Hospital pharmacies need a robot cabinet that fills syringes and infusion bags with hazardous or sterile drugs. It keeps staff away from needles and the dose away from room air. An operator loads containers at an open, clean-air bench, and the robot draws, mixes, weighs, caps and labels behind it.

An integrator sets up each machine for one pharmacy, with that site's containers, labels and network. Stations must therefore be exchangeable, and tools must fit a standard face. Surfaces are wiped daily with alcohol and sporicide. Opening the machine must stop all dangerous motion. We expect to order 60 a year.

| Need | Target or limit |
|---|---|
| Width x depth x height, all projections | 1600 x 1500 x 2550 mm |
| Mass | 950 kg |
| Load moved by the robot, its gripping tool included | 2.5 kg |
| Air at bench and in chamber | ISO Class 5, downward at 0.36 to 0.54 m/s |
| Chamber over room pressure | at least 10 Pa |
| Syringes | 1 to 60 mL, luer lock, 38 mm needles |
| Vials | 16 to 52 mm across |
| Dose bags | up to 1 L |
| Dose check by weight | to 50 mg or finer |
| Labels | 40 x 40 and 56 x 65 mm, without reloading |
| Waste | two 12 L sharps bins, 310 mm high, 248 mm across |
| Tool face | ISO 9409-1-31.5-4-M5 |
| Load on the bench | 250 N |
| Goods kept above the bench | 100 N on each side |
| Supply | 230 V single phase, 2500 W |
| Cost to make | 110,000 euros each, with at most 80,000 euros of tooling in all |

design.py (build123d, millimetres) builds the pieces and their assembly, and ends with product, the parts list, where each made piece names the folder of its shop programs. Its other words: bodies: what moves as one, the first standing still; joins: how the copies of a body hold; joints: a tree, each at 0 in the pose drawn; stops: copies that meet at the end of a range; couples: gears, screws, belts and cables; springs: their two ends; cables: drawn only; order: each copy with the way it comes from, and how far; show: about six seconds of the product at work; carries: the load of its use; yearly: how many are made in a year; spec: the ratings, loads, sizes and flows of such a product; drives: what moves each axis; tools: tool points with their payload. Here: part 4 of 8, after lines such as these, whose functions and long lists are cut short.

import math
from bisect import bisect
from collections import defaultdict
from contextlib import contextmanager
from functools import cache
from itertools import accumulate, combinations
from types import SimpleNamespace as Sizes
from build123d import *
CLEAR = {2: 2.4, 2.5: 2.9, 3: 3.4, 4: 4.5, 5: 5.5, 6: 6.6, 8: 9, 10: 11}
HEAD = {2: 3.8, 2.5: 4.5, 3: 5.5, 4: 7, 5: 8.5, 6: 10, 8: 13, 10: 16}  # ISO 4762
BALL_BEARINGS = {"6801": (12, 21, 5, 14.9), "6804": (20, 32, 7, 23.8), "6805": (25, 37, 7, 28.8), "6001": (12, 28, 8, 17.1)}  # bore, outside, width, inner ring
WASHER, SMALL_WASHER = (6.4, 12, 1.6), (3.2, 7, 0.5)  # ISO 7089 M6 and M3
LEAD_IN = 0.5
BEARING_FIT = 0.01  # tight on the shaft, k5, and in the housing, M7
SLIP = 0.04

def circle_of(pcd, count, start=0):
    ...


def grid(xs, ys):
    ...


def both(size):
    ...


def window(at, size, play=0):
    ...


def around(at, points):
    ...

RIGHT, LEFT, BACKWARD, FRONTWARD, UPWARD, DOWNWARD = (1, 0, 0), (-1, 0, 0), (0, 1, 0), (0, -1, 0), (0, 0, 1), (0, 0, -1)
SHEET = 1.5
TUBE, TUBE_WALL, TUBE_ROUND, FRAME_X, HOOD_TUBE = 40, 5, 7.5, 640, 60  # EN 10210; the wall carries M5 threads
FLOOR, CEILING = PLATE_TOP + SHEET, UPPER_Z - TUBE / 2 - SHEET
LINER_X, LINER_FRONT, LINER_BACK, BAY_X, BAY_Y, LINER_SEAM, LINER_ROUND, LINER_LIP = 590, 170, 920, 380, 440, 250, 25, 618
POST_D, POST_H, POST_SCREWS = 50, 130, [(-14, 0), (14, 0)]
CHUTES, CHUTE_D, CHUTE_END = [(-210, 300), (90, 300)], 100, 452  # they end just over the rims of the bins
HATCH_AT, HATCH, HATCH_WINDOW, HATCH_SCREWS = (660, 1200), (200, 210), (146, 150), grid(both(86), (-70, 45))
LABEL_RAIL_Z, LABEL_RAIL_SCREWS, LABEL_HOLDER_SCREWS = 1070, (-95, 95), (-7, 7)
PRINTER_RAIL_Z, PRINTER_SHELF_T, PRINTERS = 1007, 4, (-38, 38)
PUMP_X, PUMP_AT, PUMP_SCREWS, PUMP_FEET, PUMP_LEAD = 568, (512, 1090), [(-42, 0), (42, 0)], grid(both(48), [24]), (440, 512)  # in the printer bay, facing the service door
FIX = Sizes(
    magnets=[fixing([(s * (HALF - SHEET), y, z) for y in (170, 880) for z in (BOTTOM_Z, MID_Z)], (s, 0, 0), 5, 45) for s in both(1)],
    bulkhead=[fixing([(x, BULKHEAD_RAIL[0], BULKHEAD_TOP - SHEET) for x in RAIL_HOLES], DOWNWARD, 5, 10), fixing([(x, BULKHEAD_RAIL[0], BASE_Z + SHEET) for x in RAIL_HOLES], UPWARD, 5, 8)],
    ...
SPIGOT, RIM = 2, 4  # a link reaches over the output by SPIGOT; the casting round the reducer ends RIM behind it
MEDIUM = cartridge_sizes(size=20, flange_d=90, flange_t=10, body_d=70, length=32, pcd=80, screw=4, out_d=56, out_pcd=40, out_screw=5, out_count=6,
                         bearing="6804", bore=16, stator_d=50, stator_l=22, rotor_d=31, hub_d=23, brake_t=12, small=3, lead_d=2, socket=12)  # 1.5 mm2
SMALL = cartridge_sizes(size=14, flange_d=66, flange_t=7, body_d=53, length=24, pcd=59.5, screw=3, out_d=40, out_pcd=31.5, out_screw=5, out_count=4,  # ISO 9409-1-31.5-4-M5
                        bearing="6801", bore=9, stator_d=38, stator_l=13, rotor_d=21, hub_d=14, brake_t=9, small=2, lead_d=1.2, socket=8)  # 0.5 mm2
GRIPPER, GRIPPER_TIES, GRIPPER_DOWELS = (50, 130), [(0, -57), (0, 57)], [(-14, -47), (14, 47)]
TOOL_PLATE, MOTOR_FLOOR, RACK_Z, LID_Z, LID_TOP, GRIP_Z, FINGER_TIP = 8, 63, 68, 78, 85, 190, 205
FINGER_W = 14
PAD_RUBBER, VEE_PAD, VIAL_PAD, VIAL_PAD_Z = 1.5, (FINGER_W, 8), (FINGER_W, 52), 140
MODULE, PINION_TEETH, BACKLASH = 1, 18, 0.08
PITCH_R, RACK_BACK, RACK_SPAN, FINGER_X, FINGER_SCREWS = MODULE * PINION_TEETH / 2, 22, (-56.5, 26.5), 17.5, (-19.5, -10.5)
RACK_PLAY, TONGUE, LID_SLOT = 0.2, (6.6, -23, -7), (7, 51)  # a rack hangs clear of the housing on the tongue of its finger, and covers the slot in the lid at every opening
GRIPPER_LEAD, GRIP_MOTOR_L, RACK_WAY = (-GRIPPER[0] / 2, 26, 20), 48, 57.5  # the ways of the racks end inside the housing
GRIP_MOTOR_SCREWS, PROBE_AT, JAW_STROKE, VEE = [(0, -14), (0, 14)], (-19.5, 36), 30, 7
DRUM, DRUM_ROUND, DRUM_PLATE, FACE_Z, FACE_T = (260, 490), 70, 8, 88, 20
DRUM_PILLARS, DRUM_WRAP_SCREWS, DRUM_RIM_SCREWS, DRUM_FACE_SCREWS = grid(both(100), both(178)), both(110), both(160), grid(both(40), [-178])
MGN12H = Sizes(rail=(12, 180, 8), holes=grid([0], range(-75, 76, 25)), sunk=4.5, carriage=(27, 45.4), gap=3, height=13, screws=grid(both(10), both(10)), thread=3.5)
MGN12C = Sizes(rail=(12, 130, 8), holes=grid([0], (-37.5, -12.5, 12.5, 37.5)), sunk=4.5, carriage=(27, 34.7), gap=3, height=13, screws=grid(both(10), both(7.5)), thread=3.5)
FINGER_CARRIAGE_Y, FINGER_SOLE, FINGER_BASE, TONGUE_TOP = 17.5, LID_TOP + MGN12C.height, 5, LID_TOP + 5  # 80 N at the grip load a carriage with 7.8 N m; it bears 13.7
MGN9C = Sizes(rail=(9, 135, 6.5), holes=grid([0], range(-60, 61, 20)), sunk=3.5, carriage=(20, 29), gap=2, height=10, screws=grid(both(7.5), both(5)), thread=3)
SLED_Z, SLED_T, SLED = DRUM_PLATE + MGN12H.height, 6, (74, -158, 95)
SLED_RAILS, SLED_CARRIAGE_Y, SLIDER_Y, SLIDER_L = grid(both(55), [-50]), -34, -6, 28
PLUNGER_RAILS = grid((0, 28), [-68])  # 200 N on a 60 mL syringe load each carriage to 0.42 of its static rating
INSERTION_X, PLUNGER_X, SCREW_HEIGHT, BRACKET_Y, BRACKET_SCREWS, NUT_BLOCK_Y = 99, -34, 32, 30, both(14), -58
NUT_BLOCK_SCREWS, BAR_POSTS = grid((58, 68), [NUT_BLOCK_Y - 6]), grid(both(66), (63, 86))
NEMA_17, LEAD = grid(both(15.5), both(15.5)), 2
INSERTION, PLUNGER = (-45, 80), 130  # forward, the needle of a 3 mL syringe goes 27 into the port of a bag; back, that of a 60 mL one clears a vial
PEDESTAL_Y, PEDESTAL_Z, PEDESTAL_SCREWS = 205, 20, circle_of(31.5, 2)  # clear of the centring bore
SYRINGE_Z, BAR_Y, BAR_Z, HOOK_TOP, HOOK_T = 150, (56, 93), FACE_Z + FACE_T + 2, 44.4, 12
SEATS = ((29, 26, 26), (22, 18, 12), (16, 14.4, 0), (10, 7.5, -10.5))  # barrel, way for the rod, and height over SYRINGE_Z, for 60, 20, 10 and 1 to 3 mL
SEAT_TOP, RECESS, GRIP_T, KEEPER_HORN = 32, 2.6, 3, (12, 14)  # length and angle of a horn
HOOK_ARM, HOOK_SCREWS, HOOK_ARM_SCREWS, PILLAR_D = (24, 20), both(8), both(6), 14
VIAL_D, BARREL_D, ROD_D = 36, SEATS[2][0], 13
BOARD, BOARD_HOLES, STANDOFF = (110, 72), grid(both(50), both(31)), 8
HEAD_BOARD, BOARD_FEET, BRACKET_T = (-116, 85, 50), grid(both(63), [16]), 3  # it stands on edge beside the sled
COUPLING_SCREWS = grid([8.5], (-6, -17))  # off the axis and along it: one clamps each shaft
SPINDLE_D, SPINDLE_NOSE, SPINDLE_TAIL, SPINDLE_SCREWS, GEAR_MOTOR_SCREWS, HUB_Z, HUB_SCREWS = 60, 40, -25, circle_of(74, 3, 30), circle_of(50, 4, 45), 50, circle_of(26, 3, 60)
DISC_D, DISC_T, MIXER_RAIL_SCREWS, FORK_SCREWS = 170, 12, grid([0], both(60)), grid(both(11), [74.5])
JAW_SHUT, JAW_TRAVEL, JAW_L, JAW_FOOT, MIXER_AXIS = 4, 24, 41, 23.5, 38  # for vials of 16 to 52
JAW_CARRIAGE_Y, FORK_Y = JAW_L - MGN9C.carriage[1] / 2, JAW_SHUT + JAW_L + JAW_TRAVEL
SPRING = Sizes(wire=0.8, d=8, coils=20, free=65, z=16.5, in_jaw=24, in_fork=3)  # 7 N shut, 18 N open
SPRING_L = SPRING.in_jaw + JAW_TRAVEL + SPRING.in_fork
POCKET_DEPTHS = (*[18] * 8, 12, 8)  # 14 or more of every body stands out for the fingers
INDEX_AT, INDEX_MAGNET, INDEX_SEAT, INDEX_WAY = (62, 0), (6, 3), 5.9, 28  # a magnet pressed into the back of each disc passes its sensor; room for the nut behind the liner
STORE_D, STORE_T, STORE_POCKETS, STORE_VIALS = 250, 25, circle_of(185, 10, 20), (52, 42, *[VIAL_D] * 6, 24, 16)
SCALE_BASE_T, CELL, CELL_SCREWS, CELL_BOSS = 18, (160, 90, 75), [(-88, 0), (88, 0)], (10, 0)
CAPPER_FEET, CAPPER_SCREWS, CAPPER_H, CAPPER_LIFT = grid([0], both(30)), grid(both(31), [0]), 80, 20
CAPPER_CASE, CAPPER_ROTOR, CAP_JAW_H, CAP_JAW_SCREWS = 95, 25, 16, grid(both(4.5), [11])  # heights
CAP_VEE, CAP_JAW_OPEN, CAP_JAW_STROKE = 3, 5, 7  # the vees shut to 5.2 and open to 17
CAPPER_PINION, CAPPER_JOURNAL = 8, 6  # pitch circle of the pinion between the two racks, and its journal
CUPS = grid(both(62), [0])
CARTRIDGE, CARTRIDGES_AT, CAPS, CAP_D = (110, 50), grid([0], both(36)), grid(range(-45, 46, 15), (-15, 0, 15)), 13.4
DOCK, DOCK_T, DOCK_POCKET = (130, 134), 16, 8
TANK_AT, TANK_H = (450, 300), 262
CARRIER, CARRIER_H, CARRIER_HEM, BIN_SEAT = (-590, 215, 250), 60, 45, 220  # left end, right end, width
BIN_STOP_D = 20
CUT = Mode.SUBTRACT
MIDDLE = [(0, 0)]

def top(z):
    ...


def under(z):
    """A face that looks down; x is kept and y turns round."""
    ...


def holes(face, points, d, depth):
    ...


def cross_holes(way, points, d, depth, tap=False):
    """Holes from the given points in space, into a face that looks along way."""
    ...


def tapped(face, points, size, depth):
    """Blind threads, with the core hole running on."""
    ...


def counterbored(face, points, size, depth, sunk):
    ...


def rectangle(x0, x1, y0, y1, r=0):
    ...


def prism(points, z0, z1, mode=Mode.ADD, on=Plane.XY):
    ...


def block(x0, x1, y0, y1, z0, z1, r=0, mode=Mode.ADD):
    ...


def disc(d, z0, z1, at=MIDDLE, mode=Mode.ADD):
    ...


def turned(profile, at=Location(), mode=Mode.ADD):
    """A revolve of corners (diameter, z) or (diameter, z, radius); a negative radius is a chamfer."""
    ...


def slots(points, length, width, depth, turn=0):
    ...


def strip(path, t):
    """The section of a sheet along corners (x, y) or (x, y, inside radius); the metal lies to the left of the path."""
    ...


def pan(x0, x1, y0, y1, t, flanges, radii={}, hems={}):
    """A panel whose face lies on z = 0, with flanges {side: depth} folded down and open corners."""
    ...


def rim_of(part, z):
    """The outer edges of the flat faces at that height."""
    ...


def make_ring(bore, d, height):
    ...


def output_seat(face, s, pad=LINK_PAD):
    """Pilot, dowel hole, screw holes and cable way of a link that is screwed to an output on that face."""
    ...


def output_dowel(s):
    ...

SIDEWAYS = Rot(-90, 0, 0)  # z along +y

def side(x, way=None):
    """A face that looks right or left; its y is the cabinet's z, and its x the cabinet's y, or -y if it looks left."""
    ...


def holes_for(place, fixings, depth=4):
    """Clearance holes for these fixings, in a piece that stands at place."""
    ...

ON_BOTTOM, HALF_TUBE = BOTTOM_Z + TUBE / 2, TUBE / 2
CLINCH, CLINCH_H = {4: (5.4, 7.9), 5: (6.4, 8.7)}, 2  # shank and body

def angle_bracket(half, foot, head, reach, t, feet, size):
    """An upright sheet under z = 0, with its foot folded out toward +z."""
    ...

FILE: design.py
def make_bin_carrier():
    """Both bins stand in it. By its hand slot it is pushed back to the bulkhead, and drawn out along it; z = 0 is its underside."""
    with BuildPart() as carrier:
        x0, x1, width = CARRIER
        pan(x0, x1, *both(width / 2), SHEET, dict.fromkeys(("-x", "-y", "+y"), CARRIER_H), hems=dict.fromkeys(("-y", "+y"), CARRIER_HEM))
        disc(BIN_SEAT, -CARRIER_H, SHEET - CARRIER_H, [(x, 0) for x, _ in CHUTES], CUT)
        prism(rectangle(-50, 50, 12 - CARRIER_H, 38 - CARRIER_H, 12), x0, x0 + SHEET, CUT, Plane.YZ)
    return carrier.part


def make_bin_stop():
    with BuildPart() as stop:
        turned([(0, -6), (5, -6, -0.5), (5, 0), (BIN_STOP_D, 0), (BIN_STOP_D, 20, 3), (0, 20)])
    return stop.part


def make_drain_tank():
    with BuildPart() as tank:
        block(-75, 75, -100, 100, 0, 240, 25)
        block(-73, 73, -98, 98, 2, 238, 23, CUT)
        disc(50, 240, TANK_H)
        holes(top(TANK_H), MIDDLE, 22, 26)
    return tank.part


def make_drive_board():
    with BuildPart() as board:
        block(*window((0, 0), BOARD), 0, 1.6, 3)
        holes(top(1.6), BOARD_HOLES, 3.2, 1.6)
    return board.part


def make_standoff():
    with BuildPart() as standoff:
        with BuildSketch():
            RegularPolygon(2.75, 6, major_radius=False)
        extrude(amount=STANDOFF)
        disc(3, -5, 0)
        holes(top(STANDOFF), MIDDLE, 3, 6)
    return standoff.part


# ---------------------------------------------------------------- gripper, about the face that carries it

def gripper_slab(z0, z1):
    block(*window((0, 0), GRIPPER), z0, z1, 6)


def make_tool_plate():
    with BuildPart() as plate:
        gripper_slab(-SPIGOT, TOOL_PLATE)
        output_seat(top(0), SMALL, TOOL_PLATE)
        holes(top(TOOL_PLATE), GRIPPER_TIES, 4, TOOL_PLATE + SPIGOT)
        holes(top(TOOL_PLATE), GRIPPER_DOWELS, 5, TOOL_PLATE + SPIGOT)
    return plate.part


def make_gripper_housing():
    with BuildPart() as housing:
        gripper_slab(TOOL_PLATE, LID_Z)
        block(-20, 20, -38, 38, TOOL_PLATE, MOTOR_FLOOR, 6.5, CUT)
        for way in both(1):
            block(*sorted((way * (PITCH_R - MODULE - RACK_PLAY), way * (RACK_BACK + RACK_PLAY))), *both(RACK_WAY), RACK_Z, LID_Z, 1.7, CUT)
        holes(top(LID_Z), MIDDLE, 21, LID_Z - RACK_Z)
        holes(top(RACK_Z), MIDDLE, 12.1, RACK_Z - MOTOR_FLOOR)
        block(-3.5, 3.5, -18, 18, RACK_Z, LID_Z, 3.2, CUT)
        holes(top(RACK_Z), GRIP_MOTOR_SCREWS, CLEAR[3], RACK_Z - MOTOR_FLOOR)
        holes(top(LID_Z), GRIPPER_TIES, CLEAR[5], LID_Z - TOOL_PLATE)
        holes(under(TOOL_PLATE), [(x, -y) for x, y in GRIPPER_DOWELS], 5, 8)
        cross_holes(LEFT, [GRIPPER_LEAD], 6.6, 5)
    return housing.part


def make_gripper_lid():
    """Carries the rail of the jaws."""
    with BuildPart() as lid:
        gripper_slab(LID_Z, LID_TOP)
        for way in both(1):
            block(*window((way * FINGER_X, 0), LID_SLOT), LID_Z, LID_TOP, 2.2, CUT)
        holes(top(LID_TOP), MGN12C.holes, 3, LID_TOP - LID_Z)
        counterbored(top(LID_TOP), GRIPPER_TIES, 4, LID_TOP - LID_Z, 4.4)
        holes(top(LID_TOP), [PROBE_AT], 5, LID_TOP - LID_Z)
    return lid.part


def make_grip_motor():
    with BuildPart() as motor:
        disc(36, MOTOR_FLOOR - GRIP_MOTOR_L, MOTOR_FLOOR)
        disc(12, MOTOR_FLOOR, MOTOR_FLOOR + 3)
        holes(top(MOTOR_FLOOR + 3), MIDDLE, 6.1, 13)
        holes(top(MOTOR_FLOOR), GRIP_MOTOR_SCREWS, 3, 6)
    return motor.part


def make_grip_motor_shaft():
    with BuildPart() as shaft:
        turned([(0, MOTOR_FLOOR - 9.9), (6 - SLIP, MOTOR_FLOOR - 9.9), (6 - SLIP, LID_Z - 1, -0.3), (0, LID_Z - 1)])
        block(KEY_X, 4, -KEY / 2, KEY / 2, *KEY_Z, mode=CUT)
    return shaft.part


KEY, KEY_X, KEY_Z, KEYWAY = 2, 1.8, (RACK_Z + 1.5, RACK_Z + 7.5), 4  # DIN 6885


def make_key():
    with BuildPart() as key:
        block(KEY_X, KEY_X + KEY, -KEY / 2, KEY / 2, *KEY_Z)
    return key.part


def make_pinion(teeth=True):
    """With a tooth and the keyway on the x axis."""
    with BuildPart() as pinion:
        tip, root, base = PITCH_R + MODULE, PITCH_R - 1.25 * MODULE, PITCH_R * math.cos(math.radians(20))
        involute = lambda r: math.tan(math.acos(base / r)) - math.acos(base / r)
        half = lambda r: (math.pi * MODULE - BACKLASH) / 4 / PITCH_R + involute(PITCH_R) - involute(max(r, base))
        spot = lambda r, a: (r * math.cos(a), r * math.sin(a))
        with BuildSketch(Plane.XY.offset(RACK_Z + 0.5)):
            if teeth:
                with BuildLine():
                    for k in range(PINION_TEETH):
                        a, step = math.tau * k / PINION_TEETH, math.tau / PINION_TEETH
                        for way in both(1):
                            Line(spot(root, a + way * half(root)), spot(base, a + way * half(base)))
                            ThreePointArc(*[spot(r, a + way * half(r)) for r in (base, PITCH_R + 0.1, tip)])
                        ThreePointArc(spot(tip, a - half(tip)), spot(tip, a), spot(tip, a + half(tip)))
                        ThreePointArc(spot(root, a + half(root)), spot(root, a + step / 2), spot(root, a + step - half(root)))
                make_face()
            else:
                Circle(tip)
            Circle(3, mode=CUT)
            if teeth:
                Rectangle(KEYWAY, KEY, align=(Align.MIN, Align.CENTER), mode=CUT)
        extrude(amount=LID_Z - RACK_Z - 1)
    return pinion.part


RACK_GAPS = [k * math.pi * MODULE for k in range(-12, 7)]

def make_rack(teeth=True):
    """The right one, with the jaws shut."""
    with BuildPart() as rack:
        block(PITCH_R - MODULE, RACK_BACK, *RACK_SPAN, RACK_Z + RACK_PLAY, LID_Z - RACK_PLAY)
        half = lambda x: (math.pi * MODULE + BACKLASH) / 4 - (x - PITCH_R) * math.tan(math.radians(20))
        tip, root = PITCH_R - MODULE, PITCH_R + 1.25 * MODULE
        for y in RACK_GAPS if teeth else ():
            prism([(tip, y - half(tip)), (root, y - half(root)), (root, y + half(root)), (tip, y + half(tip))], RACK_Z, LID_Z, CUT)
        holes(top(LID_Z), grid([FINGER_X], FINGER_SCREWS), 3, LID_Z - RACK_Z)
    return rack.part


def make_finger(vee):
    """The arm's has a vee for barrels and vials of 9.5 to 55 that lie along x. That of the dosing head is flat, so that a vial can stand at the height of any syringe.
    Its base rides on a carriage, and a tongue beside the rail reaches down to the rack."""
    with BuildPart() as finger:
        spread, foot, tip = VEE * math.tan(math.radians(60)), FINGER_SOLE + FINGER_BASE, FINGER_TIP if vee else VIAL_PAD_Z + VIAL_PAD[1] / 2 + 2
        (width, start, end), heel, low = TONGUE, 2 * FINGER_CARRIAGE_Y, LID_TOP + 0.5
        prism([(0, FINGER_SOLE), (heel, FINGER_SOLE), (heel, foot), (19, foot, 6.5), (13, tip, 3), (0, tip), *[(0, GRIP_Z + spread), (VEE, GRIP_Z, 4.5), (0, GRIP_Z - spread)] * vee], *both(FINGER_W / 2), on=Plane.YZ)
        block(-MGN12C.carriage[0] / 2, FINGER_X, 0, heel, FINGER_SOLE, foot)
        prism([(start, LID_Z - RACK_PLAY), (end, LID_Z - RACK_PLAY), (end, low, 1.7), (heel, low, 4), (heel, foot), (0, foot), (0, TONGUE_TOP, 3.2), (start, TONGUE_TOP)], FINGER_X - width / 2, FINGER_X + width / 2, on=Plane.YZ)
        holes(top(TONGUE_TOP), grid([FINGER_X], FINGER_SCREWS), CLEAR[3], TONGUE_TOP - LID_Z + RACK_PLAY)
        holes(top(foot), around((0, FINGER_CARRIAGE_Y), MGN12C.screws), CLEAR[3], FINGER_BASE)
    return finger.part


def make_pad(size):
    """Cut from rubber sheet, and glued on."""
    with BuildPart() as pad:
        block(*window((0, 0), size), 0, PAD_RUBBER, 1)
    return pad.part


def make_probe():
    with BuildPart() as probe:
        turned([(0, -6), (5, -6), (5, 0), (10, 0), (10, 16), (3, 18), (3, 80, 1.4), (0, 80)])
    return probe.part


# ---------------------------------------------------------------- dosing head, about the output of its tilt joint

def drum_outline(inset):
    return rectangle(*window((0, 0), DRUM, -inset), DRUM_ROUND - inset)


WRAP_INSET = 4
HEAD_BOARD_FACE, BOARD_BRACKET_SCREWS = side(HEAD_BOARD[0], 1) * Pos(*HEAD_BOARD[1:]), [(HEAD_BOARD[0] + out, HEAD_BOARD[1] + y) for y, out in BOARD_FEET]


def make_head_plate():
    with BuildPart() as plate:
        prism(drum_outline(WRAP_INSET + SHEET), -SPIGOT, DRUM_PLATE)
        output_seat(top(0), MEDIUM, DRUM_PLATE)
        back = [(x, -y) for x, y in DRUM_PILLARS + around((0, PEDESTAL_Y), PEDESTAL_SCREWS)]
        counterbored(under(-SPIGOT), back, 5, DRUM_PLATE + SPIGOT, 5.2)
        counterbored(under(-SPIGOT), [(INSERTION_X + x, -BRACKET_Y - 5) for x in BRACKET_SCREWS], 4, DRUM_PLATE + SPIGOT, 4.2)
        tapped(top(DRUM_PLATE), [p for at in SLED_RAILS for p in around(at, MGN12H.holes)], 3, 6.5)
        tapped(top(DRUM_PLATE), BOARD_BRACKET_SCREWS, 4, 6.5)
        for way in both(1):
            cross_holes((way, 0, 0), [(way * (DRUM[0] / 2 - WRAP_INSET - SHEET), y, 3) for y in DRUM_WRAP_SCREWS], 4, 9, tap=True)
    return plate.part


def make_board_bracket():
    with BuildPart() as bracket:
        angle_bracket(70, DRUM_PLATE - HEAD_BOARD[2], BOARD[1] / 2, 26, BRACKET_T, BOARD_FEET, 4)
        holes(top(0), BOARD_HOLES, 3, BRACKET_T)
    return bracket.part


def make_head_wrap():
    with BuildPart() as wrap:
        w, h, r = DRUM[0] / 2 - WRAP_INSET - SHEET, DRUM[1] / 2 - WRAP_INSET - SHEET, DRUM_ROUND - WRAP_INSET - SHEET
        prism(strip([(-0.15, -h), (-w, -h, r), (-w, h, r), (w, h, r), (w, -h, r), (0.15, -h)], SHEET), -SPIGOT - 2, FACE_Z - 0.5)
        for way in both(1):
            cross_holes((way, 0, 0), [(way * (w + SHEET), y, 3) for y in DRUM_WRAP_SCREWS], CLEAR[4], 2)
    return wrap.part


def make_head_face():
    """Four screws in its rim and two in its front close the threads for the handles by which the head is lifted."""
    with BuildPart() as face:
        prism(drum_outline(0), FACE_Z, FACE_Z + FACE_T)
        fillet(rim_of(face.part, FACE_Z + FACE_T), 8)
        block(*window((0, PEDESTAL_Y), GRIPPER[::-1], 1), FACE_Z, FACE_Z + FACE_T, 7, CUT)
        (_, low), (x, high), middle, stroke = BAR_POSTS[0], BAR_POSTS[-1], sum(INSERTION) / 2, INSERTION[1] - INSERTION[0]
        slots(grid(both(x), [(low + high) / 2 - middle]), high - low + stroke + 17, 16, 120, 90)
        slots([(0, SLIDER_Y - middle - PLUNGER / 2)], stroke + PLUNGER + 38, 13, 120, 90)
        for way in both(1):
            cross_holes((way, 0, 0), [(way * DRUM[0] / 2, y, FACE_Z + 6) for y in DRUM_RIM_SCREWS], 4, 10, tap=True)
        counterbored(top(FACE_Z + FACE_T), DRUM_PILLARS, 5, FACE_T, 5.2)
        counterbored(top(FACE_Z + FACE_T), DRUM_FACE_SCREWS, 5, 5.2, 5.2)
        holes(top(FACE_Z + FACE_T), DRUM_FACE_SCREWS, 5, FACE_T)
    return face.part


def make_pillar(length):
    with BuildPart() as pillar:
        turned([(0, 0), (PILLAR_D, 0, -LEAD_IN), (PILLAR_D, length, -LEAD_IN), (0, length)])
        tapped(top(length), MIDDLE, 5, 14)
        tapped(under(0), MIDDLE, 5, 14)
    return pillar.part


def make_pedestal():
    """Has the arm's tool face, ISO 9409-1-31.5-4-M5, for the vial gripper."""
    with BuildPart() as pedestal:
        turned([(0, DRUM_PLATE), (SMALL.out_d + 3, DRUM_PLATE, -LEAD_IN), (SMALL.out_d + 3, PEDESTAL_Z - 4), (SMALL.out_d, PEDESTAL_Z - 4), (SMALL.out_d, PEDESTAL_Z, -LEAD_IN), (0, PEDESTAL_Z)])
        holes(top(PEDESTAL_Z), SMALL.outputs + [(y, x) for x, y in PEDESTAL_SCREWS], 5, PEDESTAL_Z - DRUM_PLATE)
        holes(top(PEDESTAL_Z), [output_dowel(SMALL)], 5, 6)
        holes(top(PEDESTAL_Z), MIDDLE, 20, 6)
    return pedestal.part


def rail_flank(g, play):
    """The right half of a rail's section, upward from its groove."""
    w, _, h = g.rail
    return [(w / 2 + play, h - 3.5), (w / 2 - 1 + play, h - 2.5), (w / 2 + play, h - 1.5), (w / 2 + play, h + play)]


def mirrored(half):
    return half + [(-x, *rest) for x, *rest in half[::-1]]


def make_guide_rail(g):
    with BuildPart() as rail:
        w, length, h = g.rail
        prism(mirrored([(w / 2, 0), *rail_flank(g, 0)]), -length / 2, length / 2, on=Plane.XZ)
        counterbored(top(h), g.holes, 3, h, g.sunk)
    return rail.part


def make_guide_carriage(g):
    with BuildPart() as carriage:
        w, length = g.carriage
        prism(mirrored([(w / 2, g.height), (w / 2, g.gap), (g.rail[0] / 2 + 0.05, g.gap), *rail_flank(g, 0.05)]), -length / 2, length / 2, on=Plane.XZ)
        holes(top(g.height), g.screws, 3, g.thread)
    return carriage.part


SLED_SCREWS = [p for x, _ in SLED_RAILS for p in around((x, SLED_CARRIAGE_Y), MGN12H.screws)]


def make_sled():
    with BuildPart() as sled:
        block(-SLED[0], SLED[0], *SLED[1:], 0, SLED_T, 8)
        counterbored(top(SLED_T), SLED_SCREWS, 3, SLED_T, 1)
        holes(top(SLED_T), [p for at in PLUNGER_RAILS for p in around(at, MGN12H.holes)], 3, SLED_T)
        holes(top(SLED_T), NUT_BLOCK_SCREWS, 4, SLED_T)
        holes(top(SLED_T), [(PLUNGER_X + x, BRACKET_Y + 5) for x in BRACKET_SCREWS], CLEAR[4], SLED_T)
        holes(top(SLED_T), BAR_POSTS, CLEAR[5], SLED_T)
    return sled.part


def screw_axis(x, z):
    """A lead screw's frame: z runs down the head from the face of its motor."""
    return Pos(x, BRACKET_Y + 10, z + SCREW_HEIGHT) * Rot(90, 0, 0)


def make_motor_bracket():
    with BuildPart() as bracket:
        prism([(-22, -SCREW_HEIGHT), (22, -SCREW_HEIGHT), (22, 22, 4), (-22, 22, 4)], 0, 10)
        holes(top(10), MIDDLE, 22 + SLIP, 10)  # NEMA 17
        holes(top(10), NEMA_17, CLEAR[3], 10)
        cross_holes(FRONTWARD, [(x, -SCREW_HEIGHT, 5) for x in BRACKET_SCREWS], 4, 10, tap=True)
    return bracket.part


def make_screw_motor():
    with BuildPart() as motor:
        block(-21, 21, -21, 21, -48, 0, 5)
        disc(22, 0, 2)
        holes(top(2), MIDDLE, 8.1, 40)
        holes(top(-8), MIDDLE, 26.2, 24)
        holes(top(0), NEMA_17, 3, 5)
    return motor.part


def make_lead_screw():
    """With the motor's rotor, whose bearings take the thrust."""
    with BuildPart() as screw:
        turned([(0, -37.9), (8, -37.9), (8, -31.95), (26, -31.95), (26, -8.05), (8, -8.05), (8, 192, -1), (0, 192)])
    return screw.part


NUT_SCREWS = grid([0], both(8))


def make_lead_nut():
    """The flange bears on z = 0."""
    with BuildPart() as nut:
        turned([(8.05, -3.5), (22, -3.5), (22, 0), (10.2, 0), (10.2, 11, -LEAD_IN), (8.05, 11)])
        holes(top(0), NUT_SCREWS, CLEAR[3], 3.5)
    return nut.part


def nut_seat(depth):
    holes(top(depth), MIDDLE, 10.3, depth)
    tapped(under(0), NUT_SCREWS, 3, 8)


def make_nut_block():
    """Ties the sled to the insertion screw; in that screw's frame."""
    with BuildPart() as piece:
        foot = SLED_Z + SLED_T - DRUM_PLATE - SCREW_HEIGHT
        block(NUT_BLOCK_SCREWS[0][0] - 6 - INSERTION_X, 14, foot, 13, 0, 12, 2)
        nut_seat(12)
        cross_holes(BACKWARD, [(x - INSERTION_X, 13, 6) for x, _ in NUT_BLOCK_SCREWS], CLEAR[4], 13 - foot)
    return piece.part


SLIDER_SCREWS = [p for x, _ in PLUNGER_RAILS for p in around((x, 0), MGN12H.screws)]


def make_plunger_slider():
    """Rides on two carriages, and reaches out through the face; in the plunger screw's frame."""
    with BuildPart() as slider:
        foot, x, neck = MGN12H.height - SCREW_HEIGHT, -PLUNGER_X, BAR_Z - SLED_Z - SLED_T - SCREW_HEIGHT
        end = x + PLUNGER_RAILS[1][0] + 15
        prism([(-14, foot, 2), (end, foot, 2), (end, 13, 2), (x + 4, 13, 3.2), (x + 4, neck), (x - 4, neck), (x - 4, 13, 3.2), (-14, 13, 2)], 0, SLIDER_L)
        nut_seat(SLIDER_L)
        cross_holes(BACKWARD, [(x + dx, 13, SLIDER_L / 2 + dy) for dx, dy in SLIDER_SCREWS], CLEAR[3], 13 - foot)
        cross_holes(BACKWARD, [(x, neck, SLIDER_L / 2 + dy) for dy in HOOK_SCREWS], 4, 12, tap=True)
    return slider.part


def across_head(y):
    """A frame on the syringe's axis at y, with z down the head and y away from its face."""
    return Pos(0, y, SYRINGE_Z) * Rot(90, 0, 0)


KEEPER_SCREWS = grid(both(27), (-12, 22))
HOOK_FOOT = BAR_Z - SYRINGE_Z
HOOK_BOLTS = grid(HOOK_ARM_SCREWS, [HOOK_FOOT + HOOK_ARM[1] / 2])


def stepped_seat(column, play, depth):
    """Each syringe drops to its own step, and lies between parallel sides there."""
    for seat in SEATS:
        width = seat[column] + play
        slots([(0, seat[2] - width / 2 + 40)], 80, width, depth, 90)


def make_hook_arm():
    """From the slider up to the hook; z runs down the head from its upper end."""
    with BuildPart() as arm:
        (w, h), start = HOOK_ARM, HOOK_TOP - HOOK_T
        block(-w / 2, w / 2, HOOK_FOOT, HOOK_FOOT + h, 0, start - SLIDER_Y + SLIDER_L / 2)
        tapped(under(0), [(x, -y) for x, y in HOOK_BOLTS], 4, 10)
        cross_holes(FRONTWARD, [(0, HOOK_FOOT, start - SLIDER_Y + dy) for dy in HOOK_SCREWS], CLEAR[4], h)
    return arm.part


def make_plunger_hook():
    """The thumb rest drops into the recess, under a keeper."""
    with BuildPart() as hook:
        prism(mirrored([(14, HOOK_FOOT, 3), (34, -20, 8), (34, SEAT_TOP, 3)]), 0, HOOK_T)
        block(-18, 18, -19, SEAT_TOP + 12, 0, RECESS, 8, CUT)
        holes(top(HOOK_T), KEEPER_SCREWS, 3, HOOK_T)
        counterbored(under(0), [(x, -y) for x, y in HOOK_BOLTS], 4, HOOK_T, 4.2)
    return hook.part


def make_keeper():
    """Passes the rod, and holds back the flange or the thumb rest, which its two bent horns lead in.
    A dose is drawn with both lying on their keepers, so that the play of the recesses is taken up before it is measured."""
    with BuildPart() as keeper:
        length, angle = KEEPER_HORN
        tip = (SEAT_TOP + length * math.cos(math.radians(angle)), length * math.sin(math.radians(angle)))
        prism(strip([(-22, 0), (SEAT_TOP, 0), tip], 2), -34, 34, on=Plane.YZ)
        stepped_seat(1, 0.6, 8)
        holes(top(2), KEEPER_SCREWS, CLEAR[3], 2)
    return keeper.part


def make_syringe_bar():
    """The barrel lies in the seat, with its flange between the bar and a keeper. It stands on two rows of posts, which take the plunger's tipping as push and pull."""
    with BuildPart() as bar:
        length = BAR_Y[1] - BAR_Y[0]
        prism(mirrored([(92, HOOK_FOOT, 4), (92, -2, 8), (46, -2, 10), (36, SEAT_TOP, 4)]), 0, length)
        stepped_seat(0, 0.3, length)
        block(-21, 21, -23, SEAT_TOP + 14, length - RECESS, length, 12, CUT)
        tapped(top(length), KEEPER_SCREWS, 3, 8)
        tapped(under(0), [(x, -y) for x, y in KEEPER_SCREWS], 3, 8)
        cross_holes(BACKWARD, [(x, -2, BAR_Y[1] - y) for x, y in BAR_POSTS], CLEAR[5], -2 - HOOK_FOOT)
    return bar.part


def make_barrel_grip():
    """Rubber sheet, screwed to the bar; it is 1 narrower than each barrel, and holds it with about 10 N."""
    with BuildPart() as grip:
        block(-34, 34, -28, SEAT_TOP, -GRIP_T, 0, 3)
        stepped_seat(0, -1, GRIP_T)
        holes(top(0), KEEPER_SCREWS, CLEAR[3], GRIP_T)
    return grip.part


def make_syringe_barrel():
    """10 mL, luer lock, with an 18 gauge needle of 38; z runs toward the needle from the flange."""
    with BuildPart() as barrel:
        bore = BARREL_D - 1.5
        turned([(bore, 0), (28, 0), (28, 2), (BARREL_D, 2), (BARREL_D, 85), (10, 89), (10, 100), (1.3, 100), (1.3, 138), (0, 138), (0, 86), (bore, 83)])
    return barrel.part


def make_syringe_plunger():
    with BuildPart() as plunger:
        piston = BARREL_D - 1.6
        turned([(0, -14), (20, -14), (20, -12), (ROD_D, -12), (ROD_D, 75), (piston, 75), (piston, 82), (0, 85)])
    return plunger.part


def make_vial():
    """30 mL, 20 mm neck; it stands on z = 0."""
    with BuildPart() as vial:
        turned([(0, 0), (VIAL_D, 0, 3), (VIAL_D, 50, 6), (16, 55), (16, 58), (20, 58), (20, 65), (1.5, 65), (1.5, 55), (13, 53), (VIAL_D - 3, 48, 4), (VIAL_D - 3, 2), (0, 2)])
    return vial.part


# ---------------------------------------------------------------- mixers and store, about the face of the liner

def make_spindle_housing():
    with BuildPart() as housing:
        _, outside, width, _ = BALL_BEARINGS["6001"]
        seat = outside - BEARING_FIT
        turned([(seat, SPINDLE_NOSE, -LEAD_IN), (SPINDLE_D, SPINDLE_NOSE, -1), (SPINDLE_D, 6), (86, 6, -LEAD_IN), (86, 0), (SPINDLE_D, 0), (SPINDLE_D, SPINDLE_TAIL, -1), (outside + 1, SPINDLE_TAIL, -LEAD_IN),
                (outside + 1, -1), (seat, 0), (seat, width), (seat - 3, width), (seat - 3, SPINDLE_NOSE - width), (seat, SPINDLE_NOSE - width)])
        holes(top(6), SPINDLE_SCREWS, CLEAR[5], 6)
        tapped(under(SPINDLE_TAIL), GEAR_MOTOR_SCREWS, 4, 10)
        cross_holes(RIGHT, [(SPINDLE_D / 2, *p) for p in COUPLING_SCREWS], 6.6, 24)
    return housing.part


def make_spindle_shaft():
    with BuildPart() as shaft:
        turned([(0, -11), (12 + BEARING_FIT, -11, -LEAD_IN), (12 + BEARING_FIT, SPINDLE_NOSE), (16, SPINDLE_NOSE), (16, SPINDLE_NOSE + 2), (36, SPINDLE_NOSE + 2), (36, HUB_Z, -0.3), (14 - SLIP, HUB_Z), (14 - SLIP, HUB_Z + 4, -LEAD_IN), (0, HUB_Z + 4)])
        holes(top(HUB_Z), HUB_SCREWS, 4, HUB_Z - SPINDLE_NOSE - 2)
    return shaft.part


def make_coupling():
    """Each of its two clamp screws is reached through a hole of its own in the side of the housing."""
    with BuildPart() as coupling:
        turned([(12, 0), (16, 0), (16, -1), (24, -1), (24, -22), (8, -22), (8, -11.5), (12, -11.5)])
        cross_holes(RIGHT, [(12, *p) for p in COUPLING_SCREWS], HEAD[2.5], 8)
    return coupling.part


def make_gear_motor(length):
    with BuildPart() as motor:
        z = SPINDLE_TAIL
        turned([(8.1, z + 2), (29 - SLIP, z + 2), (29 - SLIP, z), (59, z), (59, z - 5), (41, z - 5), (41, z - length, 2), (0, z - length), (0, z - 20), (8.1, z - 20)])
        holes(top(z), GEAR_MOTOR_SCREWS, CLEAR[4], 5)
    return motor.part


def make_gear_motor_shaft():
    with BuildPart() as shaft:
        turned([(0, SPINDLE_TAIL - 19.9), (8, SPINDLE_TAIL - 19.9), (8, -12, -LEAD_IN), (0, -12)])
    return shaft.part


PILOT_DEPTH = 4.5


def hub_seat(t):
    holes(under(0), MIDDLE, 14, PILOT_DEPTH)
    holes(under(0), [INDEX_AT], INDEX_SEAT, INDEX_MAGNET[1])
    counterbored(top(t), HUB_SCREWS, 4, t, t - 7)


def make_mixer_disc():
    with BuildPart() as piece:
        turned([(0, 0), (DISC_D, 0, -LEAD_IN), (DISC_D, DISC_T, 3), (0, DISC_T)])
        hub_seat(DISC_T)
        holes(top(DISC_T), MIDDLE, 3, DISC_T - PILOT_DEPTH)
        tapped(top(DISC_T), MIXER_RAIL_SCREWS, 3, 8.5)
        tapped(top(DISC_T), [(x, way * y) for x, y in FORK_SCREWS for way in both(1)], 4, 9)
    return piece.part


def make_mixer_block():
    """Lies on the middle of the rail, and stops both carriages."""
    with BuildPart() as piece:
        half = JAW_SHUT + JAW_L - MGN9C.carriage[1]
        block(-10, 10, -half, half, 0, 3, 2)
        holes(top(3), MIDDLE, CLEAR[3], 3)
    return piece.part


def make_mixer_jaw():
    """A vee under a lead-in, on a foot that holds the spring; y runs outward from its lips, and z = 0 is the face of the disc."""
    with BuildPart() as jaw:
        spread, sole = 5 * math.tan(math.radians(60)), MGN9C.height
        prism([(0, sole), (JAW_L, sole), (JAW_L, JAW_FOOT, 2), (15, JAW_FOOT, 3.2), (12, 46, 15), (18, 68, 1), (14, 68, 1), (0, MIXER_AXIS + spread, 2), (5, MIXER_AXIS, 4.5), (0, MIXER_AXIS - spread)], -11, 11, on=Plane.YZ)
        holes(top(JAW_FOOT), around((0, JAW_CARRIAGE_Y), MGN9C.screws), CLEAR[3], JAW_FOOT - sole)
        cross_holes(BACKWARD, [(0, JAW_L, SPRING.z)], SPRING.d + 0.5, SPRING.in_jaw)
    return jaw.part


def make_mixer_fork():
    """Seats the spring, stops the jaw, and shields both."""
    with BuildPart() as fork:
        prism(mirrored([(20, 80, 6), (20, 24, 2), (14.5, 24, 2), (14.5, FORK_Y, 3.2)]), 0, 24)
        block(-20, 20, 24, FORK_Y - 4, 18, 24, mode=CUT)
        counterbored(top(24), FORK_SCREWS, 4, 24, 7.2)
        cross_holes(FRONTWARD, [(0, FORK_Y, SPRING.z)], SPRING.d + 0.5, SPRING.in_fork)
    return fork.part


def make_jaw_spring():
    return make_ring(SPRING.d - 2 * SPRING.wire, SPRING.d, SPRING_L)


def make_store_disc():
    with BuildPart() as piece:
        disc(STORE_D, 0, STORE_T)
        fillet(rim_of(piece.part, STORE_T), 3)
        hub_seat(STORE_T)
        for at, d, depth in zip(STORE_POCKETS, STORE_VIALS, POCKET_DEPTHS):
            holes(top(STORE_T), [at], d + 1, depth)
    return piece.part


# ---------------------------------------------------------------- fixed stations

def make_station_post():
    with BuildPart() as post:
        turned([(0, 0), (POST_D, 0, -LEAD_IN), (POST_D, POST_H, -LEAD_IN), (0, POST_H)])
        tapped(top(POST_H), POST_SCREWS, 6, 18)
        tapped(under(0), POST_SCREWS, 6, 16)
    return post.part


def make_scale_base():
    with BuildPart() as base:
        prism([(-105, -62, 22), (-12, -62, 12), (-2, -74, 10), (105, -74, 25), (105, 62, 22), (-105, 62, 22)], 0, SCALE_BASE_T)
        fillet(rim_of(base.part, SCALE_BASE_T), 5)
        holes(top(SCALE_BASE_T), POST_SCREWS, CLEAR[6], SCALE_BASE_T)
        holes(top(SCALE_BASE_T), POST_SCREWS, WASHER[1] + 1, 7 + WASHER[2])
        tapped(top(SCALE_BASE_T), CELL_SCREWS, 5, 14)
    return base.part


def make_weigh_cell():
    with BuildPart() as cell:
        w, d, h = CELL
        prism([(-w / 2, 0), (w / 2, 0), (w / 2, h), (4 - w / 2, h), (-w / 2, h - 12)], -d / 2, d / 2, on=Plane.XZ)
        block(-w / 2 - 16, w / 2 + 16, 6 - d / 2, d / 2 - 6, 0, 3, 3)
        disc(22, h, h + 12, [CELL_BOSS])
        holes(top(3), CELL_SCREWS, CLEAR[5], 3)
        holes(top(h + 12), [CELL_BOSS], 4, 12)
    return cell.part


CRADLE_SADDLES = grid(both(22), [-58])


def make_scale_cradle():
    with BuildPart() as cradle:
        prism([(-14, 14, 12), (-14, -38, 4.5), (-30, -38, 3), (-30, -78, 3), (30, -78, 3), (30, -38, 3), (14, -38, 4.5), (14, 14, 12)], 0, 5)
        holes(top(5), MIDDLE, CLEAR[4], 5)
        holes(top(5), CRADLE_SADDLES, CLEAR[3], 5)
    return cradle.part


def make_scale_pan():
    with BuildPart() as pan_:
        turned([(0, 0), (20, 0), (20, 14), (72, 18), (72, 22, 1), (66, 22), (62, 20), (0, 20)])
        counterbored(top(20), MIDDLE, 4, 20, 5)
    return pan_.part


TARGET_AT = (-110, 0)


def make_teach_plate():
    with BuildPart() as plate:
        prism([(-160, -45, 6), (50, -45, 12), (50, 45, 12), (-135, 45, 12), (-135, -18, 6.5), (-160, -18, 6)], 0, 8)
        holes(top(8), POST_SCREWS, CLEAR[6], 8)
        holes(top(8), [TARGET_AT], CLEAR[5], 8)
    return plate.part


def make_target():
    """The arm's probe touches its pin to find the station."""
    with BuildPart() as target:
        turned([(0, 0), (18, 0, -LEAD_IN), (18, 22), (12, 28), (6, 28), (6, 48, 2.5), (0, 48)])
        tapped(under(0), MIDDLE, 5, 11)
    return target.part


def make_cup_bracket():
    with BuildPart() as bracket:
        block(-100, 100, -40, 40, 0, 12, 12)
        counterbored(top(12), POST_SCREWS, 6, 12, 6.5)
        holes(top(12), CUPS, 5, 12)
    return bracket.part


def make_cup_seat():
    with BuildPart() as seat:
        block(-35, 35, -35, 35, 0, 28, 12)
        fillet(rim_of(seat.part, 28), 3)
        holes(top(28), MIDDLE, 56.2, 24)
        holes(top(4), MIDDLE, CLEAR[5], 4)
    return seat.part


def make_cup():
    with BuildPart() as cup:
        turned([(CLEAR[5], 0), (56, 0, -LEAD_IN), (56, 25), (52, 25, -1), (52, 4), (CLEAR[5], 4)])
    return cup.part


def make_cap_cartridge():
    """A sterile tray of caps, socket up, used once. It is laid into the syringe port, and the arm sets it in the dock and takes it out empty.
    No finger touches a cap: the arm pushes the syringe's luer cone into one and lifts it out."""
    with BuildPart() as cartridge:
        block(*window((0, 0), CARTRIDGE), 0, 20, 6)
        disc(CAP_D, 20, 24, CAPS)
        holes(top(24), CAPS, 4.2, 8)
    return cartridge.part


def make_cartridge_dock():
    with BuildPart() as dock:
        block(*window((0, 0), DOCK), 0, DOCK_T, 10)
        for at in CARTRIDGES_AT:
            block(*window(at, CARTRIDGE, 0.5), DOCK_T - DOCK_POCKET, DOCK_T, 6.5, CUT)
        holes(top(DOCK_T), POST_SCREWS, CLEAR[6], DOCK_T)
        holes(top(DOCK_T), POST_SCREWS, WASHER[1] + 1, DOCK_POCKET)
    return dock.part


def make_capper_lift():
    with BuildPart() as lift:
        block(-20, 20, -38, 38, 0, 5, 4)
        block(-20, 20, -20, 20, 5, CAPPER_H - 8, 4)
        holes(top(CAPPER_H - 8), grid(both(10), [0]), 8.1, 50)
        holes(top(5), CAPPER_FEET, CLEAR[5], 5)
    return lift.part


def make_capper_table():
    with BuildPart() as table:
        block(-38, 38, -20, 20, CAPPER_H - 8, CAPPER_H, 4)
        disc(8, CAPPER_H - 57, CAPPER_H - 8, grid(both(10), [0]))
        holes(top(CAPPER_H), CAPPER_SCREWS, 5, 8)
    return table.part


def make_capper_case():
    """A rotary gripper that stands on the table."""
    with BuildPart() as case:
        block(-38, 38, -20, 20, 0, 5, 4)
        block(-22, 22, -24, 24, 0, CAPPER_CASE, 6)
        holes(top(CAPPER_CASE), MIDDLE, 30.1, 20)
        holes(top(5), CAPPER_SCREWS, CLEAR[5], 5)
    return case.part


def capper_way(play):
    return mirrored([(9 + play, -10 - play), (9 + play, -6 + play), (7 + play, -6 + play), (7 + play, 0.2)])


def make_capper_rotor():
    """Its face lies on z = 0, with a T-slot for the slides."""
    with BuildPart() as rotor:
        turned([(0, 0), (52, 0, -LEAD_IN), (52, 0.05 - CAPPER_ROTOR), (30, 0.05 - CAPPER_ROTOR), (30, -CAPPER_ROTOR - 19.9), (0, -CAPPER_ROTOR - 19.9)])
        prism(capper_way(0.05), -30, 30, CUT, Plane.XZ)
        holes(top(-10), MIDDLE, CAPPER_JOURNAL + 0.1, 12)
    return rotor.part


def make_capper_pinion():
    with BuildPart() as pinion:
        turned([(0, -22), (CAPPER_JOURNAL, -22), (CAPPER_JOURNAL, -10), (CAPPER_PINION, -10), (CAPPER_PINION, -6.5), (0, -6.5)])
    return pinion.part


def make_capper_slide():
    """Its rack runs past the pinion, across from that of the other slide."""
    with BuildPart() as slide:
        rack = CAPPER_PINION / 2 + 0.05
        block(-7, 7, 4, 17, -5.95, 0.2)
        block(rack, 9, -12, 17, -10, -6)
        block(rack, 7, 4, 17, -6, -5.95)
        holes(top(0.2), CAP_JAW_SCREWS, 3, 6.15)
    return slide.part


def make_cap_jaw():
    """Two of them grip a needle's cap of 6 to 7 or a tip cap of 13.4: at 100 N they hold 69 N of pull, and 0.2 N m on the smaller."""
    with BuildPart() as jaw:
        spread = CAP_VEE * math.tan(math.radians(60))
        prism([(-9, 0, 1), (-spread, 0), (0, CAP_VEE, 2.7), (spread, 0), (9, 0, 1), (9, 16, 2), (-9, 16, 2)], 0, CAP_JAW_H)
        counterbored(top(CAP_JAW_H), CAP_JAW_SCREWS, 3, CAP_JAW_H, 6)
    return jaw.part


def make_chute():
    with BuildPart() as chute:
        d, end = CHUTE_D, CHUTE_END - FLOOR
        turned([(d - 8, end), (d, end, -1), (d, 0), (d + 32, 0), (d + 32, 6, -1), (d + 2, 6), (d - 8, -6)])
        holes(top(6), grid(both(d / 2 + 9), [0]), CLEAR[5], 6)
    return chute.part


def make_hatch_frame():
    with BuildPart() as frame:
        w, h = HATCH[0] / 2, HATCH[1] / 2
        block(-w, w, -h, h, 0, 25, 12)
        prism([(-w, -25), (4 - HATCH_WINDOW[0] / 2, -25), (4 - HATCH_WINDOW[0] / 2, -h), (HATCH_WINDOW[0] / 2 - 4, -h), (HATCH_WINDOW[0] / 2 - 4, -25), (w, -25), (w, h), (-w, h)], 14, 25, CUT)
        block(*window((0, 0), HATCH_WINDOW), 0, 25, 8, CUT)
        counterbored(top(25), HATCH_SCREWS, 4, 25, 15)
    return frame.part


def make_label_rail():
    with BuildPart() as rail:
        block(-120, 120, -20, 20, 0, 20)
        holes(top(20), grid(LABEL_RAIL_SCREWS, [0]), CLEAR[5], 20)
        counterbored(under(0), grid([0], LABEL_HOLDER_SCREWS), 4, 20, 4.4)
    return rail.part


NIP_X, ROLLER_APART, ROLLER_L, HOLDER_T, INSERT = 44, 32, 20, 22, (4, 5, 8)
WIPER = Sizes(length=62, t=12, hub=18, half=6, tail=18, swing=14)  # two swings of 14 degrees let a 29 barrel through
WIPER_SPRING = Sizes(wire=0.8, d=8, coils=8, free=31, seat=2)  # 2.4 to 5.5 N on the label
WIPER_SPRING_L = ROLLER_APART - 2 * (WIPER.half - WIPER_SPRING.seat)
WIPER_PIVOTS = [(NIP_X + x, 0) for x in both(ROLLER_APART / 2)]


def make_label_holder():
    """The two wipers swing in its slot, whose ends stop them both ways; x = 0 lies on the rail."""
    with BuildPart() as holder:
        half, wall, lean = HOLDER_T / 2, ROLLER_APART / 2 + WIPER.half, math.tan(math.radians(WIPER.swing))
        knee = -WIPER.half * math.tan(math.radians(WIPER.swing / 2))
        prism(around((NIP_X, 0), mirrored([(NIP_X, -28), (NIP_X, 24), (26, 24), (18, 8)])), -half, half)
        fillet(holder.edges().filter_by(Axis.Z), 5)
        prism(around((NIP_X, 0), mirrored([(wall, -30), (wall, knee), (wall + (26 - knee) * lean, 26)])), *both(WIPER.t / 2 + 0.3), CUT)
        disc(2 * WIPER.half + 2, *both(WIPER.t / 2 + 0.3), WIPER_PIVOTS, CUT)
        holes(top(half), WIPER_PIVOTS, 5, HOLDER_T)
        cross_holes(LEFT, [(0, y, 0) for y in LABEL_HOLDER_SCREWS], INSERT[1], 11)
    return holder.part


def make_wiper():
    """The one nearer the wall, about its pivot. The arm takes a label on the underside of a barrel, and pushes the barrel down between the rollers, which part and wrap it on."""
    with BuildPart() as wiper:
        w, top_y = WIPER.half, WIPER.length
        prism([(-w, -WIPER.tail - 7, 1), (w, -WIPER.tail - 7, 2), (w, 4, 4), (-1, 16, 6.5), (-1, top_y - 12, 6.5), (w, top_y - 5, 3), (w, top_y + w, 5), (-w, top_y + w, 5)], *both(WIPER.t / 2))
        disc(10, *both(WIPER.hub / 2), [(0, top_y)])
        holes(top(WIPER.hub / 2), [(0, top_y)], 5, WIPER.hub)
        holes(top(WIPER.t / 2), MIDDLE, 5.1, WIPER.t)
        cross_holes(RIGHT, [(w, -WIPER.tail, 0)], WIPER_SPRING.d + 0.5, WIPER_SPRING.seat)
    return wiper.part


def make_wiper_spring():
    return make_ring(WIPER_SPRING.d - 2 * WIPER_SPRING.wire, WIPER_SPRING.d, WIPER_SPRING_L)


def make_label_roller():
    with BuildPart() as roller:
        turned([(6.1, 0.1), (12, 0.1), (12, 1), (30, 1, 2), (30, ROLLER_L - 0.1, 3), (6.1, ROLLER_L - 0.1)])
    return roller.part


def make_shoulder_screw():
    """ISO 7379; the shoulder stands on z = 0."""
    with BuildPart() as screw:
        turned([(0, -8), (5, -8, -0.5), (5, 0), (6, 0), (6, ROLLER_L), (10, ROLLER_L), (10, ROLLER_L + 4.5, -0.4), (0, ROLLER_L + 4.5)])
        with BuildSketch(Plane.XY.offset(ROLLER_L + 4.5)):
            RegularPolygon(1.5, 6, major_radius=False)
        extrude(amount=-2.5, mode=CUT)
    return screw.part


PRINTER_SHELF_Z, PRINTER_X, PRINTER_SCREWS = PRINTER_RAIL_Z + TUBE / 2 + PRINTER_SHELF_T, 555, [(-70, 0), (40, 0)]
TRAY_X, TRAY_SCREWS = BAY_X + 36, grid([16], both(45))
PUMP_FACE, PUMP_BRACKET_SCREWS = side(PUMP_X) * Pos(*PUMP_AT), [(PUMP_X + out, PUMP_AT[0] + y) for y, out in PUMP_FEET]
CONVEYOR, CONVEYOR_SLOPE, CONVEYOR_SCREWS = (116, 138, 14), 12, grid([-58], both(40))  # from the printers' peel edge to over the rollers
CONVEYOR_AT = Pos(PRINTER_X - 105 - TRAY_X, 0, 158 - CONVEYOR[2]) * Rot(0, -CONVEYOR_SLOPE, 0)  # the rear end of its underside, from the foot of the tray

def make_printer_shelf():
    with BuildPart() as shelf:
        t = PRINTER_SHELF_T
        block(BAY_X + 18, FRAME_X + HALF_TUBE, BAY_Y + 6, 894, -t, 0, 4)
        holes(top(0), PUMP_BRACKET_SCREWS, 4, t)
        holes(top(0), [PUMP_LEAD], 22, t)
        holes(top(0), [p for y in PRINTERS for p in around((PRINTER_X, HATCH_AT[0] + y), PRINTER_SCREWS)], CLEAR[5], t)
        holes(top(0), around((TRAY_X, HATCH_AT[0]), TRAY_SCREWS), CLEAR[4], t)
        holes_for(top(PRINTER_SHELF_Z), FIX.printer_shelf)
    return shelf.part


def make_printer():
    """Print engine with its roll of labels; the label leaves toward -x."""
    with BuildPart() as printer:
        prism([(-100, 0), (100, 0), (100, 230, 55), (-10, 230, 30), (-40, 190), (-100, 190, 10)], -35, 35, on=Plane.XZ)
        block(-101, -90, -30, 30, 158, 162, mode=CUT)
        holes(top(8), PRINTER_SCREWS, 5, 8)
    return printer.part


def make_label_tray():
    """Stands on the shelf, and carries the conveyor down through the hatch."""
    with BuildPart() as tray:
        lip = (CONVEYOR_AT * Pos(-95, 0, -SHEET)).position
        prism(strip([(lip.X, lip.Z), (0, lip.Z - lip.X * math.tan(math.radians(CONVEYOR_SLOPE))), (0, 0), (30, 0)], SHEET), -68, 68, on=Plane.XZ)
        holes(top(SHEET), TRAY_SCREWS, CLINCH[4][0], SHEET)
        holes(CONVEYOR_AT, CONVEYOR_SCREWS, CLEAR[4], SHEET)
    return tray.part


def make_label_conveyor():
    """A perforated belt sucks the label on by its print, and holds it out at the nose, sticky side up."""
    with BuildPart() as conveyor:
        length, width, t = CONVEYOR
        prism([(0, 0, 3), (0, t, 3), (-length, t, 6), (-length, 0, 6)], *both(width / 2), on=Plane.XZ)
        holes(under(0), CONVEYOR_SCREWS, 4, 6)
    return conveyor.part


def make_pump_bracket():
    with BuildPart() as bracket:
        angle_bracket(56, PRINTER_SHELF_Z - PUMP_AT[1], 46, 36, BRACKET_T, PUMP_FEET, 4)
        holes(top(0), MIDDLE, 61, BRACKET_T)
        holes(top(0), PUMP_SCREWS, CLEAR[4], BRACKET_T)
    return bracket.part


def make_pump():
    """The head stands before its bracket, and the motor behind it."""
    with BuildPart() as pump:
        block(-52, 52, -42, 42, 0, 8, 8)
        disc(76, 8, 48)
        disc(60, -95, 0)
        holes(top(7), PUMP_SCREWS, 4, 7)
    return pump.part


HOOK, HOOK_ROOT = (8, 70, 16, 28), 12  # rod, reach, bend radius and tip; length behind the wall's face


def make_bag_hook():
    with BuildPart() as hook:
        d, reach, r, tip = HOOK
        with BuildLine(Plane.YZ) as path:
            FilletPolyline((0, -HOOK_ROOT), (0, reach), (tip, reach), radius=r)
        with BuildSketch(Plane.XY.offset(-HOOK_ROOT)):
            Circle(d / 2)
        sweep(path=path.line)
    return hook.part


def make_stock_bag():
    """1 L; it hangs by the eye at the origin."""
    with BuildPart() as bag:
        block(-62, 62, -300, 14, -1, 1, 14)
        with BuildSketch(Plane.XY.offset(-20)):
            with Locations((0, -155)):
                RectangleRounded(116, 250, 22)
        extrude(amount=40)
        fillet(rim_of(bag.part, 20) + rim_of(bag.part, -20), 17)
        holes(top(1), [(0, HOOK[0] / 2 - 6)], 12, 2)
        turned([(0, -325), (9, -325), (9, -285), (0, -285)], SIDEWAYS)
    return bag.part


def make_diluent_nozzle():
    """The end of the sterile tube set, whose spike goes into the bag on the clean bench. Still capped, it is pushed through its gland from the bay, up to the collar, and the arm pulls the cap."""
    with BuildPart() as nozzle:
        turned([(0, 34), (7, 34), (7, 26), (16, 26), (16, 22), (10, 22), (10, -40, -1), (1.3, -40), (1.3, -78), (0, -78)])
    return nozzle.part


def make_fitting(profile):
    """Camera, spot, lamp or sensor on an M12 nipple."""
    with BuildPart() as fitting:
        turned([(0, -12), (12, -12, -0.5), (12, 0), *profile, (0, profile[-1][1])])
    return fitting.part


CAMERA = [(44, 0), (44, 34, 4), (26, 34), (26, 46, 2)]
BIN_SENSOR = [(18, 0), (18, 5, 1)]
INDEX_SENSOR = [(18, 0), (18, HUB_Z - 3, 1)]
SPOT = [(60, 0), (60, 10, 4), (46, 10), (46, 9)]


def make_pressure_tap():
    """Its flat head lies in the chamber, and its barb takes a hose of 4."""
    with BuildPart() as tap:
        turned([(2, -24), (4, -24), (4, -12), (12, -12, -0.5), (12, 0), (20, 0), (20, 2, 1), (2, 2)])
    return tap.part


def make_uv_lamp():
    with BuildPart() as lamp:
        add(make_fitting([(52, 0), (52, 14), (19, 14), (19, 192), (52, 192), (52, 200, 2)]))
        disc(4, 14, 192, circle_of(44, 4, 45))
    return lamp.part


# ---------------------------------------------------------------- register of copies, joints and steps

PLACES, BODIES = defaultdict(list), {"cabinet": []}
JOINS, JOINTS, STOPS, SPRINGS, COUPLES, DRIVES, CARTRIDGES, ORDER = [], [], [], [], [], [], [], []
HERE = Location()
SCREW_NAMES = {"ISO4762": "Cap screw", "ISO7380": "Button screw", "ISO10642": "Countersunk screw"}
now = Sizes(frame=HERE, body="cabinet", steps=ORDER)


@contextmanager
def within(frame=HERE, body=None):
    """Places and moves are given in this frame, and copies belong to this body."""
    before = now.frame, now.body
    now.frame, now.body = now.frame * frame, body or now.body
    yield
    now.frame, now.body = before


def spot(point=(0, 0, 0)):
    return [round(v, 3) + 0.0 for v in (now.frame * Pos(*point)).position]


def heading(move):
    return [round(v, 5) + 0.0 for v in (now.frame * Pos(*move)).position - now.frame.position]


def above(travel):
    return [(0, 0, travel)]


def below(travel):
    return [(0, 0, -travel)]


def each(points, face=HERE, turn=HERE):
    return [face * Pos(*p) * turn for p in points]


def copies(name, *places, body=None):
    first = len(PLACES[name])
    PLACES[name] += [now.frame * place for place in places or [HERE]]
    names = [f"{name}-{k + 1}" for k in range(first, len(PLACES[name]))]
    BODIES.setdefault(body or now.body, []).extend(names)
    return names


def step(names, moves):
    """The moves lead from the place outward."""
    path = [heading(move) for move in moves or ()]
    way = {"path": path} if len(path) > 1 else {"from": heading(Vector(moves[0]).normalized()), "travel": round(Vector(moves[0]).length, 1)} if path else {}
    now.steps.append({"put": names, **way})
    return names


def put(name, *places, by=None, body=None):
    return step(copies(name, *places, body=body), by)
